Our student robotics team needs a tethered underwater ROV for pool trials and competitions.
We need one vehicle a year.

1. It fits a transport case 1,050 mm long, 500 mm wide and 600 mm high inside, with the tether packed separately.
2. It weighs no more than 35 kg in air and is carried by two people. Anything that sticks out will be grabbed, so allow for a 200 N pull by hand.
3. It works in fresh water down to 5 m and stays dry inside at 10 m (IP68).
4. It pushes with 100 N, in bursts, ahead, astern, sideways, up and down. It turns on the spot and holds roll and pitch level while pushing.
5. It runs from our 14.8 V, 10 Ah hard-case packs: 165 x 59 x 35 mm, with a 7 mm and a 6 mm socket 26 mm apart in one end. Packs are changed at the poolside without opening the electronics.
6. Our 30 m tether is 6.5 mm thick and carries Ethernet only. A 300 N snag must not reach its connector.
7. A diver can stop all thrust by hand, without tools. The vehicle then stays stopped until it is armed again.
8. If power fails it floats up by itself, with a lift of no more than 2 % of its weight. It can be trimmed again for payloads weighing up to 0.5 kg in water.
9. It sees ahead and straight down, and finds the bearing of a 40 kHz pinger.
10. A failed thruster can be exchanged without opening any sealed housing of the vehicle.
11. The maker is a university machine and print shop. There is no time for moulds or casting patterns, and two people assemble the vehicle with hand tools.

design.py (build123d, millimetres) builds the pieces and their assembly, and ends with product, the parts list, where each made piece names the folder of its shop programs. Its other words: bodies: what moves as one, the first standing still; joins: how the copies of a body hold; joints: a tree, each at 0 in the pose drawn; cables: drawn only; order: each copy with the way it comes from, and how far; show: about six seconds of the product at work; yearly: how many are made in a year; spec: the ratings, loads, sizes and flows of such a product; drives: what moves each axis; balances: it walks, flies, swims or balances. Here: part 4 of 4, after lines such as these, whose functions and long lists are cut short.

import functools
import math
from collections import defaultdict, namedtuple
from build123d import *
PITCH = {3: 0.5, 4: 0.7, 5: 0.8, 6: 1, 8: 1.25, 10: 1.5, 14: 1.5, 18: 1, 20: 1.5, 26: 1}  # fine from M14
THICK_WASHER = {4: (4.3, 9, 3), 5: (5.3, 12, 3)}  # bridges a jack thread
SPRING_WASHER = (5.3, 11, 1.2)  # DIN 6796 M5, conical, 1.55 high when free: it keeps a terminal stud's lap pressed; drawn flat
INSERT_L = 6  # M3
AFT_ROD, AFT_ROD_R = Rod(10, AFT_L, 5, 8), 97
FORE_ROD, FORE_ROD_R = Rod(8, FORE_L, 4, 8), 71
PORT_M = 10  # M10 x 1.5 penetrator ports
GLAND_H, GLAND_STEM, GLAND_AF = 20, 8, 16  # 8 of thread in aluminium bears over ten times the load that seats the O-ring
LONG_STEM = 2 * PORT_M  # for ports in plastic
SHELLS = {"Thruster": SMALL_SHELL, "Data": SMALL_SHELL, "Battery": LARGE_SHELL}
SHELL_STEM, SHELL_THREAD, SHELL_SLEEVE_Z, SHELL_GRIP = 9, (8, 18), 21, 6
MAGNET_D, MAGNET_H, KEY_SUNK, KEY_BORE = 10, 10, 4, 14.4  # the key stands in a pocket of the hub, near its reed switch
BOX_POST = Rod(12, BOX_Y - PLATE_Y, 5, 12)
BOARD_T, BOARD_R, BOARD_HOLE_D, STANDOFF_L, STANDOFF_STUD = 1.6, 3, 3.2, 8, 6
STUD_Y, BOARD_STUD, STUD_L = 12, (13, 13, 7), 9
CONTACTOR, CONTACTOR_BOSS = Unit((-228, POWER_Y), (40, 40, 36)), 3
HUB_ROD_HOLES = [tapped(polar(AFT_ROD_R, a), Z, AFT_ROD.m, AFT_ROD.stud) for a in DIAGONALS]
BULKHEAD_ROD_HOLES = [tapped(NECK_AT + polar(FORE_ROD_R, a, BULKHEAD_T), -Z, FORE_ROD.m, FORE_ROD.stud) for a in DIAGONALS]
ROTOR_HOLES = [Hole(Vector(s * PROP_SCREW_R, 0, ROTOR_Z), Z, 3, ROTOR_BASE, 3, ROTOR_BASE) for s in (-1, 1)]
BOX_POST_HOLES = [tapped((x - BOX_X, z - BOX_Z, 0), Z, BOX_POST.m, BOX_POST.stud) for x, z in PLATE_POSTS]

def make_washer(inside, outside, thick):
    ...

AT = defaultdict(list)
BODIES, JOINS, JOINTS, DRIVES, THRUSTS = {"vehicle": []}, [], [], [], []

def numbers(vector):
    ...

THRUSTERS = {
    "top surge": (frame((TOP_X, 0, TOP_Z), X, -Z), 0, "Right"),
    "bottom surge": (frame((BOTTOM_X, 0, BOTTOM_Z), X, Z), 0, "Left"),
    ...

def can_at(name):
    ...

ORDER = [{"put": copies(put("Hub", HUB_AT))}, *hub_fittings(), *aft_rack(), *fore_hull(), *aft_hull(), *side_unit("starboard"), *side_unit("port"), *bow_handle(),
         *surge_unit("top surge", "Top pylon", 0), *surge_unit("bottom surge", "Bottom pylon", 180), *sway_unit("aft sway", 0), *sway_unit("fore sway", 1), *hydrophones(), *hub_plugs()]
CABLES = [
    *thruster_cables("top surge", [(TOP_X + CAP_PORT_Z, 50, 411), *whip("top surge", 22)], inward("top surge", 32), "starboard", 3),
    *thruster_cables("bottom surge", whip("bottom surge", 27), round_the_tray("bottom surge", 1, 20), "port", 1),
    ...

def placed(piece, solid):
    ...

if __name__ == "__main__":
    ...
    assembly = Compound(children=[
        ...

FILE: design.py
        *placed("Thick washer M4", make_washer(*THICK_WASHER[4])),  # Thick washer M4
        *placed("Thick washer M5", make_washer(*THICK_WASHER[5])),  # Thick washer M5
        *placed("Spring washer M5", make_washer(*SPRING_WASHER)),  # Spring washer M5
    ])

ALLOY, SHEET, STEEL = "aluminium 6061-T6", "aluminium 5052-H32", "stainless steel 316"
BLACK, GREY, CAN_GREY, PALE, RED = (f"{colour} anodised aluminium" for colour in ("#1c2024", "#59636a", "#565a5c", "#8a949e", "#5a1f2a"))
NYLON, WHITE = "#17191c plastic", "white plastic"


def made(folder, material, finish, **more):
    return {"folder": folder, "material": material, "finish": finish, **more}


def bought(name, finish, grams, **more):
    return {"bought": name, "finish": finish, "grams": grams, **more}


def thread(start, end, m, male=True):
    return {"male": male, "d": m, "pitch": PITCH[m], "from": numbers(start), "to": numbers(end)}


def stud_thread(rod):
    return [thread((0, 0, -2 * PITCH[rod.m]), (0, 0, -rod.stud), rod.m)]


def hole_threads(holes):
    return [thread(h.at, h.at + h.along * h.thread, h.tap, False) for h in holes]


def standard(piece):
    """Screws, nuts and washers are A4 stainless, O-rings NBR. A screw in wet aluminium goes in with barrier grease.
    Each screw has a nylon locking patch, which isn't drawn."""
    kind, _, size = piece.rpartition(" ")
    if kind == "O-ring":
        return {"bought": f"ORING {size}", "material": "rubber NBR", "finish": "black rubber"}
    norm = {"Cap screw": "ISO4762", "Button screw": "ISO7380", "Sunk screw": "ISO10642", "Set screw": "ISO4026", "Nut": "ISO4032", "Lock nut": "ISO10511", "Washer": "ISO7089"}[kind]
    return {"bought": f"{norm} {size}", "material": STEEL, "finish": "stainless steel"}


def connector(kind, poles, socket_grams, plug_grams):
    shell, (start, end) = SHELLS[kind], SHELL_THREAD
    lock = lambda male: thread((0, 0, start), (0, 0, end), shell.barrel, male)
    return {kind + " socket": bought(f"keyed wet-mate bulkhead socket M{shell.m} x 1.5 with O-ring and leads, {poles}", BLACK, socket_grams, material=ALLOY,
                                     threads=[thread((0, 0, 0), (0, 0, -SHELL_STEM), shell.m), lock(True)]),
            kind + " plug": bought(f"keyed wet-mate angled plug with locking sleeve, moulded on its cable, {poles}", NYLON, plug_grams, threads=[lock(False)])}


MOTOR = "frameless brushless outrunner motor 2914 that runs flooded, 16 V 350 W"  # sold without shaft or bearings
SWITCH_NAME = "sealed rotary switch 5 A 24 V, M10 x 1.5 with O-ring"
PORT_THREAD, LONG_THREAD = ([thread((0, 0, 0), (0, 0, -stem), PORT_M)] for stem in (GLAND_STEM, LONG_STEM))
PIECES = {
    "Hub": made("hub", ALLOY, GREY, threads=hole_threads(HUB_ROD_HOLES)),
    "Aft tube": made("aft_tube", "acrylic", "clear"),
    "Fore tube": made("fore_tube", "acrylic", "clear"),
    "Aft cap": made("aft_cap", ALLOY, BLACK),
    "Bulkhead": made("bulkhead", ALLOY, BLACK, threads=hole_threads(BULKHEAD_ROD_HOLES)),
    "Bow ring": made("bow_ring", ALLOY, BLACK),
    "Dome ring": made("dome_ring", ALLOY, PALE),
    "Aft tie rod": made("aft_rod", ALLOY, BLACK, threads=stud_thread(AFT_ROD)),
    "Fore tie rod": made("fore_rod", ALLOY, BLACK, threads=stud_thread(FORE_ROD)),
    "Stop key": made("stop_key", ALLOY, RED),
    "Stop socket": made("stop_socket", "ASA", NYLON),
    "Duct": made("duct", "PA12", NYLON),
    "Motor base": made("motor_base", "PA12", NYLON),
    "Right propeller": made("right_propeller", "PA12", NYLON),
    "Left propeller": made("left_propeller", "PA12", NYLON),
    "Shaft": made("shaft", STEEL, "stainless steel"),
    "Collar": made("collar", STEEL, "stainless steel"),
    "Can": made("can", ALLOY, CAN_GREY),
    "End cap": made("end_cap", ALLOY, BLACK),
    "Controller carrier": made("carrier", SHEET, "aluminium"),
    "Top pylon": made("top_pylon", "PA12", NYLON),
    "Bottom pylon": made("bottom_pylon", "PA12", "#56646e plastic"),
    "Side plate": made("side_plate", ALLOY, BLACK),
    "Bow handle": made("bow_handle", ALLOY, BLACK),
    "Aft leg": made("aft_leg", ALLOY, BLACK),
    "Port aft leg": made("aft_leg", ALLOY, RED),
    "Fore leg": made("fore_leg", "acetal (POM)", "#8a949e plastic"),
    "Foot": made("foot", "acetal (POM)", NYLON),
    "Cross bar": made("cross_bar", ALLOY, BLACK),
    "Trim weight": made("trim_weight", "mild steel S235", "#56646e paint"),
    "Float": made("float", "foam", "#b9bdb4 plastic"),
    "Bollard": made("bollard", "ASA", NYLON),
    "Bollard cover": made("bollard_cover", "ASA", NYLON),
    "Pod tube": made("pod_tube", "acrylic", "clear"),
    "Pod cap": made("pod_cap", ALLOY, BLACK),
    "Pod rod": made("pod_rod", ALLOY, BLACK),
    "Pack cradle": made("pack_cradle", "ASA", WHITE),
    "Pack stop": made("pack_stop", "ASA", WHITE),
    "Pod holder": made("pod_holder", "ASA", "#e6e2cc plastic"),
    "Pod ring": made("pod_ring", "ASA", NYLON),
    "Sonar box": made("sonar_box", "acetal (POM)", "#8a949e plastic", threads=hole_threads(BOX_POST_HOLES)),
    "Sonar lid": made("sonar_lid", ALLOY, PALE),
    "Box post": made("box_post", ALLOY, BLACK, threads=stud_thread(BOX_POST)),
    "Hydrophone holder": made("hydrophone_holder", "ASA", "#8a949c plastic"),
    "Rack ring": made("rack_ring", "PETG", WHITE),
    "Hood": made("hood", SHEET, "white paint"),
    "Tray": made("tray", SHEET, "aluminium"),
    "Bus link": made("bus_link", "copper", "tin"),
    "Switch gate": made("switch_gate", "ASA", WHITE),
    "Camera shelf": made("camera_shelf", SHEET, BLACK),
    "Shelf steady": made("shelf_steady", "PA12", NYLON),
    "Power board": made("power_board", "FR4", "green plastic"),
    "Control board": made("control_board", "FR4", "green plastic"),
    "Preamp board": made("preamp_board", "FR4", "green plastic"),
    "Dome": bought("acrylic dome port, 100 mm, flange 124", "clear", 75, material="acrylic"),
    "Stator": bought("potted stator, 9 teeth, of a " + MOTOR, "copper", 52),
    "Rotor": bought("rotor bell, 12 magnets, bore 5, of a " + MOTOR, "stainless steel", 58, threads=hole_threads(ROTOR_HOLES)),
    "Sleeve bearing": bought("flanged plain bush 5 x 7 x 5, flange 11, for use under water", "dark grey plastic", 0.25, material="pps with solid lubricant"),
    "Speed controller": bought("reversing brushless speed controller 30 A, 7 to 26 V", "blue plastic", 18),
    "Feed-through": bought("potted feed-through for three leads, 8 mm", NYLON, 0.5, material="epoxy"),
    "Penetrator": bought("compression cable penetrator M10 x 1.5 with O-ring, cable 6.5", BLACK, 13, material=ALLOY, threads=PORT_THREAD),
    "Small penetrator": bought("compression cable penetrator M10 x 1.5, long thread, with O-ring, cable 3", BLACK, 16, material=ALLOY, threads=LONG_THREAD),
    **connector("Thruster", "3 poles 30 A", 18, 22), **connector("Data", "8 poles 2 A", 18, 22), **connector("Battery", "2 poles 120 A and 2 pilot poles", 55, 70),
    "Vent plug": bought("vent and vacuum test plug M10 x 1.5 with O-rings", BLACK, 8, material=ALLOY, threads=PORT_THREAD),
    "Relief valve": bought("pressure relief valve, opens outward at 1 bar, M10 x 1.5 with O-ring", BLACK, 8, material=ALLOY, threads=PORT_THREAD),
    "Depth sensor": bought("depth sensor 2 bar, I2C 5 V, M10 x 1.5 with O-ring", RED, 8, material=ALLOY, threads=PORT_THREAD),
    "Beacon": bought("sealed status beacon, LED 5 V 0.1 W, M10 x 1.5 with O-ring", WHITE, 45, threads=PORT_THREAD),
    "Battery pack": bought("hard-case lithium polymer battery pack 14.8 V 10 Ah 15C, 7 and 6 mm sockets, with protection board, thermistor and 100 A fuse", "#9aa0a4 plastic", 820),
    "Plus plug": bought("7 mm bullet plug in a sleeve, 150 A", "brass", 9, material="brass"),
    "Minus plug": bought("6 mm bullet plug in a sleeve, 130 A", "brass", 8, material="brass"),
    "Cushion": bought("self-adhesive foam pad 7 x 20 x 6", "black rubber", 0.15, material="foam"),
    "Pull loop": bought("self-adhesive webbing pull loop, 20 wide", "#17191c fabric", 2.5, material="webbing"),
    "Main switch": bought(SWITCH_NAME, BLACK, 10, material=ALLOY, threads=PORT_THREAD),
    "Main switch dial": bought(SWITCH_NAME, BLACK, 4, material=ALLOY),
    "Long penetrator": bought("compression cable penetrator M10 x 1.5, long thread, with O-ring, cable 6.5", BLACK, 15, material=ALLOY, threads=LONG_THREAD),
    "Computer": bought("single-board computer with heat sink, 12 V 15 W", "#30343a paint", 280),
    "USB plug": bought("moulded end of a 4 mm USB lead, type A, 2 A", NYLON, 6),
    "Converter": bought("DC-DC converter 9 to 18 V in, 12 V 36 W out", "aluminium", 95),
    "Network switch": bought("Ethernet switch, 5 ports, 12 V 1 W", "dark grey plastic", 50),
    "Contactor": bought("DC contactor 120 A, M5 studs, coil 12 to 17 V 2 W", NYLON, 115,
                        threads=[thread(*[(0, s * STUD_Y, CONTACTOR.size[2] + CONTACTOR_BOSS + z) for z in (0, STUD_L)], 5) for s in (-1, 1)]),
    "Board stud": bought("tinned brass board terminal, M5 stud, 16 pins, 160 A", "tin", 11, material="brass", threads=[thread((0, 0, BOARD_STUD[2]), (0, 0, BOARD_STUD[2] + STUD_L), 5)]),
    "Cable lug": bought("tinned copper crimp lug M5, 10 mm2, 45 degrees", "tin", 5, material="copper"),
    "Logic fuse": bought("stud-mounted holder with a 5 A blade fuse, M5 eye", NYLON, 6),
    "Reed switch": bought("flange-mount reed switch, normally open, 1 A 30 V", NYLON, 4),
    "Inertial unit": bought("inertial unit with compass, 500 Hz, USB 5 V 0.5 W", "#30343a paint", 55),
    "Down camera": bought("USB camera with M12 lens, lens-side flange, 5 V 1 W", NYLON, 30),
    "Bow camera": bought("USB camera with M12 lens, rear flange, 5 V 1 W", NYLON, 30),
    "Hydrophone": bought("miniature hydrophone 9.5 x 63, 1 Hz to 170 kHz", "#6b757c plastic", 16, material="bronze"),
    "Leak probe": bought("sponge-tipped leak probe, self-adhesive", "blue plastic", 1),
    "Desiccant": bought("silica gel desiccant cartridge, self-adhesive", "orange plastic", 22),
    "Fan frame": bought("axial fan 40 x 40 x 10, 5 V, 11 m3/h", NYLON, 9.9, material="pbt, glass-filled"),
    "Fan rotor": bought("axial fan 40 x 40 x 10, 5 V, 11 m3/h", "dark grey plastic", 6.8, material="pbt, glass-filled"),
    "Cable clip": bought("rubber-lined stainless cable clip 6 mm, M5", "stainless steel", 5.5, material=STEEL),
    "Grip": bought("rubber edge channel for 6 mm plate, 14 wide, cut to length", "black rubber", 14, material="rubber EPDM"),
    "Lid seal": bought("O-ring 140 x 2 NBR, laid in its groove", "black rubber", 1.9, material="rubber NBR"),
    "Standoff M3x8": bought("brass board pillar M3, 8 high, stud 6", "brass", 1.78, material="brass", threads=[thread((0, 0, 0), (0, 0, -STANDOFF_STUD), 3), thread((0, 0, STANDOFF_L), (0, 0, 2), 3, False)]),
    "Thick washer M4": bought("thick stainless spacer washer 4.3 x 9 x 3", "stainless steel", 1.2, material=STEEL),
    "Thick washer M5": bought("thick stainless spacer washer 5.3 x 12 x 3", "stainless steel", 2.2, material=STEEL),
    "Spring washer M5": bought("conical spring washer M5, DIN 6796, 5.3 x 11 x 1.2, zinc plated", "zinc steel", 0.69, material="zinc steel"),
    "Tapping screw": {"bought": "TAPPING 2.9x9.5", "material": STEEL, "finish": "stainless steel"},
    "Magnet": {"bought": f"MAGNET {MAGNET_D}x{MAGNET_H}", "finish": "black paint"},  # epoxy coated, against the water
    "Insert M3": {"bought": f"INSERT M3x{INSERT_L}"},
}
HEAVE = {name: 3 if "aft" in name else 1 for name in THRUSTERS if "heave" in name}  # the aft pair lies near the centres of mass and drag, and does most of the lifting


def burst(turns, seconds=1.0):
    for name, n in turns.items():
        TURNED[name] += 360 * n * (1 if THRUSTERS[name][2] == "Right" else -1)
    return {"move": {name: TURNED[name] for name in turns}, "seconds": seconds, "steady": True}


TURNED = defaultdict(int)
HANDLING = [  # a hand's full force on what stands out, and three times the surge thrust on the tether
    {"on": copy, "newtons": newtons, "way": way} for copy, newtons, way in (
        (f"End cap-{AT['End cap'].index(can_at('top surge')) + 1}", 200, [0, 0, -1]), ("Sonar box-1", 200, [0, 0, -1]), ("Pod holder-1", 200, [0, 0, 1]),
        ("Stop socket-1", 200, [1, 0, 0]), ("Hydrophone holder-1", 200, [0, 0, -1]), ("Bollard-1", 300, [0.4, 0, 0.9]), ("Bow handle-1", 200, [0, 0, 1]))]
product = {
    "name": "Tethered hovering underwater vehicle",
    "yearly": 1,
    "pieces": {**PIECES, **{piece: standard(piece) for piece in AT if piece not in PIECES}},
    "bodies": BODIES,
    "joins": JOINS,
    "joints": JOINTS,
    "drives": DRIVES,
    "balances": True,
    "cables": CABLES,
    "order": ORDER,
    "show": [
        burst({name: -turns for name, turns in HEAVE.items()}),  # dives
        burst({"top surge": 4, "bottom surge": 4, **{name: -1 for name in HEAVE if "aft" in name}}, 1.4),  # runs ahead, holding its depth
        burst({"aft sway": 3, "fore sway": 3}),  # sways
        burst({"aft sway": -3, "fore sway": 3}),  # yaws
        burst({"top surge": -2, "bottom surge": 2, **{name: 2 if "port" in name else -2 for name in HEAVE}}, 0.8),  # trims pitch and roll
        burst(HEAVE),  # surfaces
    ],
    # Its centre of mass lies 11.5 under the centre of buoyancy; one plate moves the reserve by 0.15%, and the sliding stack the pitch by 0.06 degrees a millimetre
    "spec": {"grams": 29200, "volts": 14.8, "ip": 68, "loads": THRUSTS + HANDLING},
}
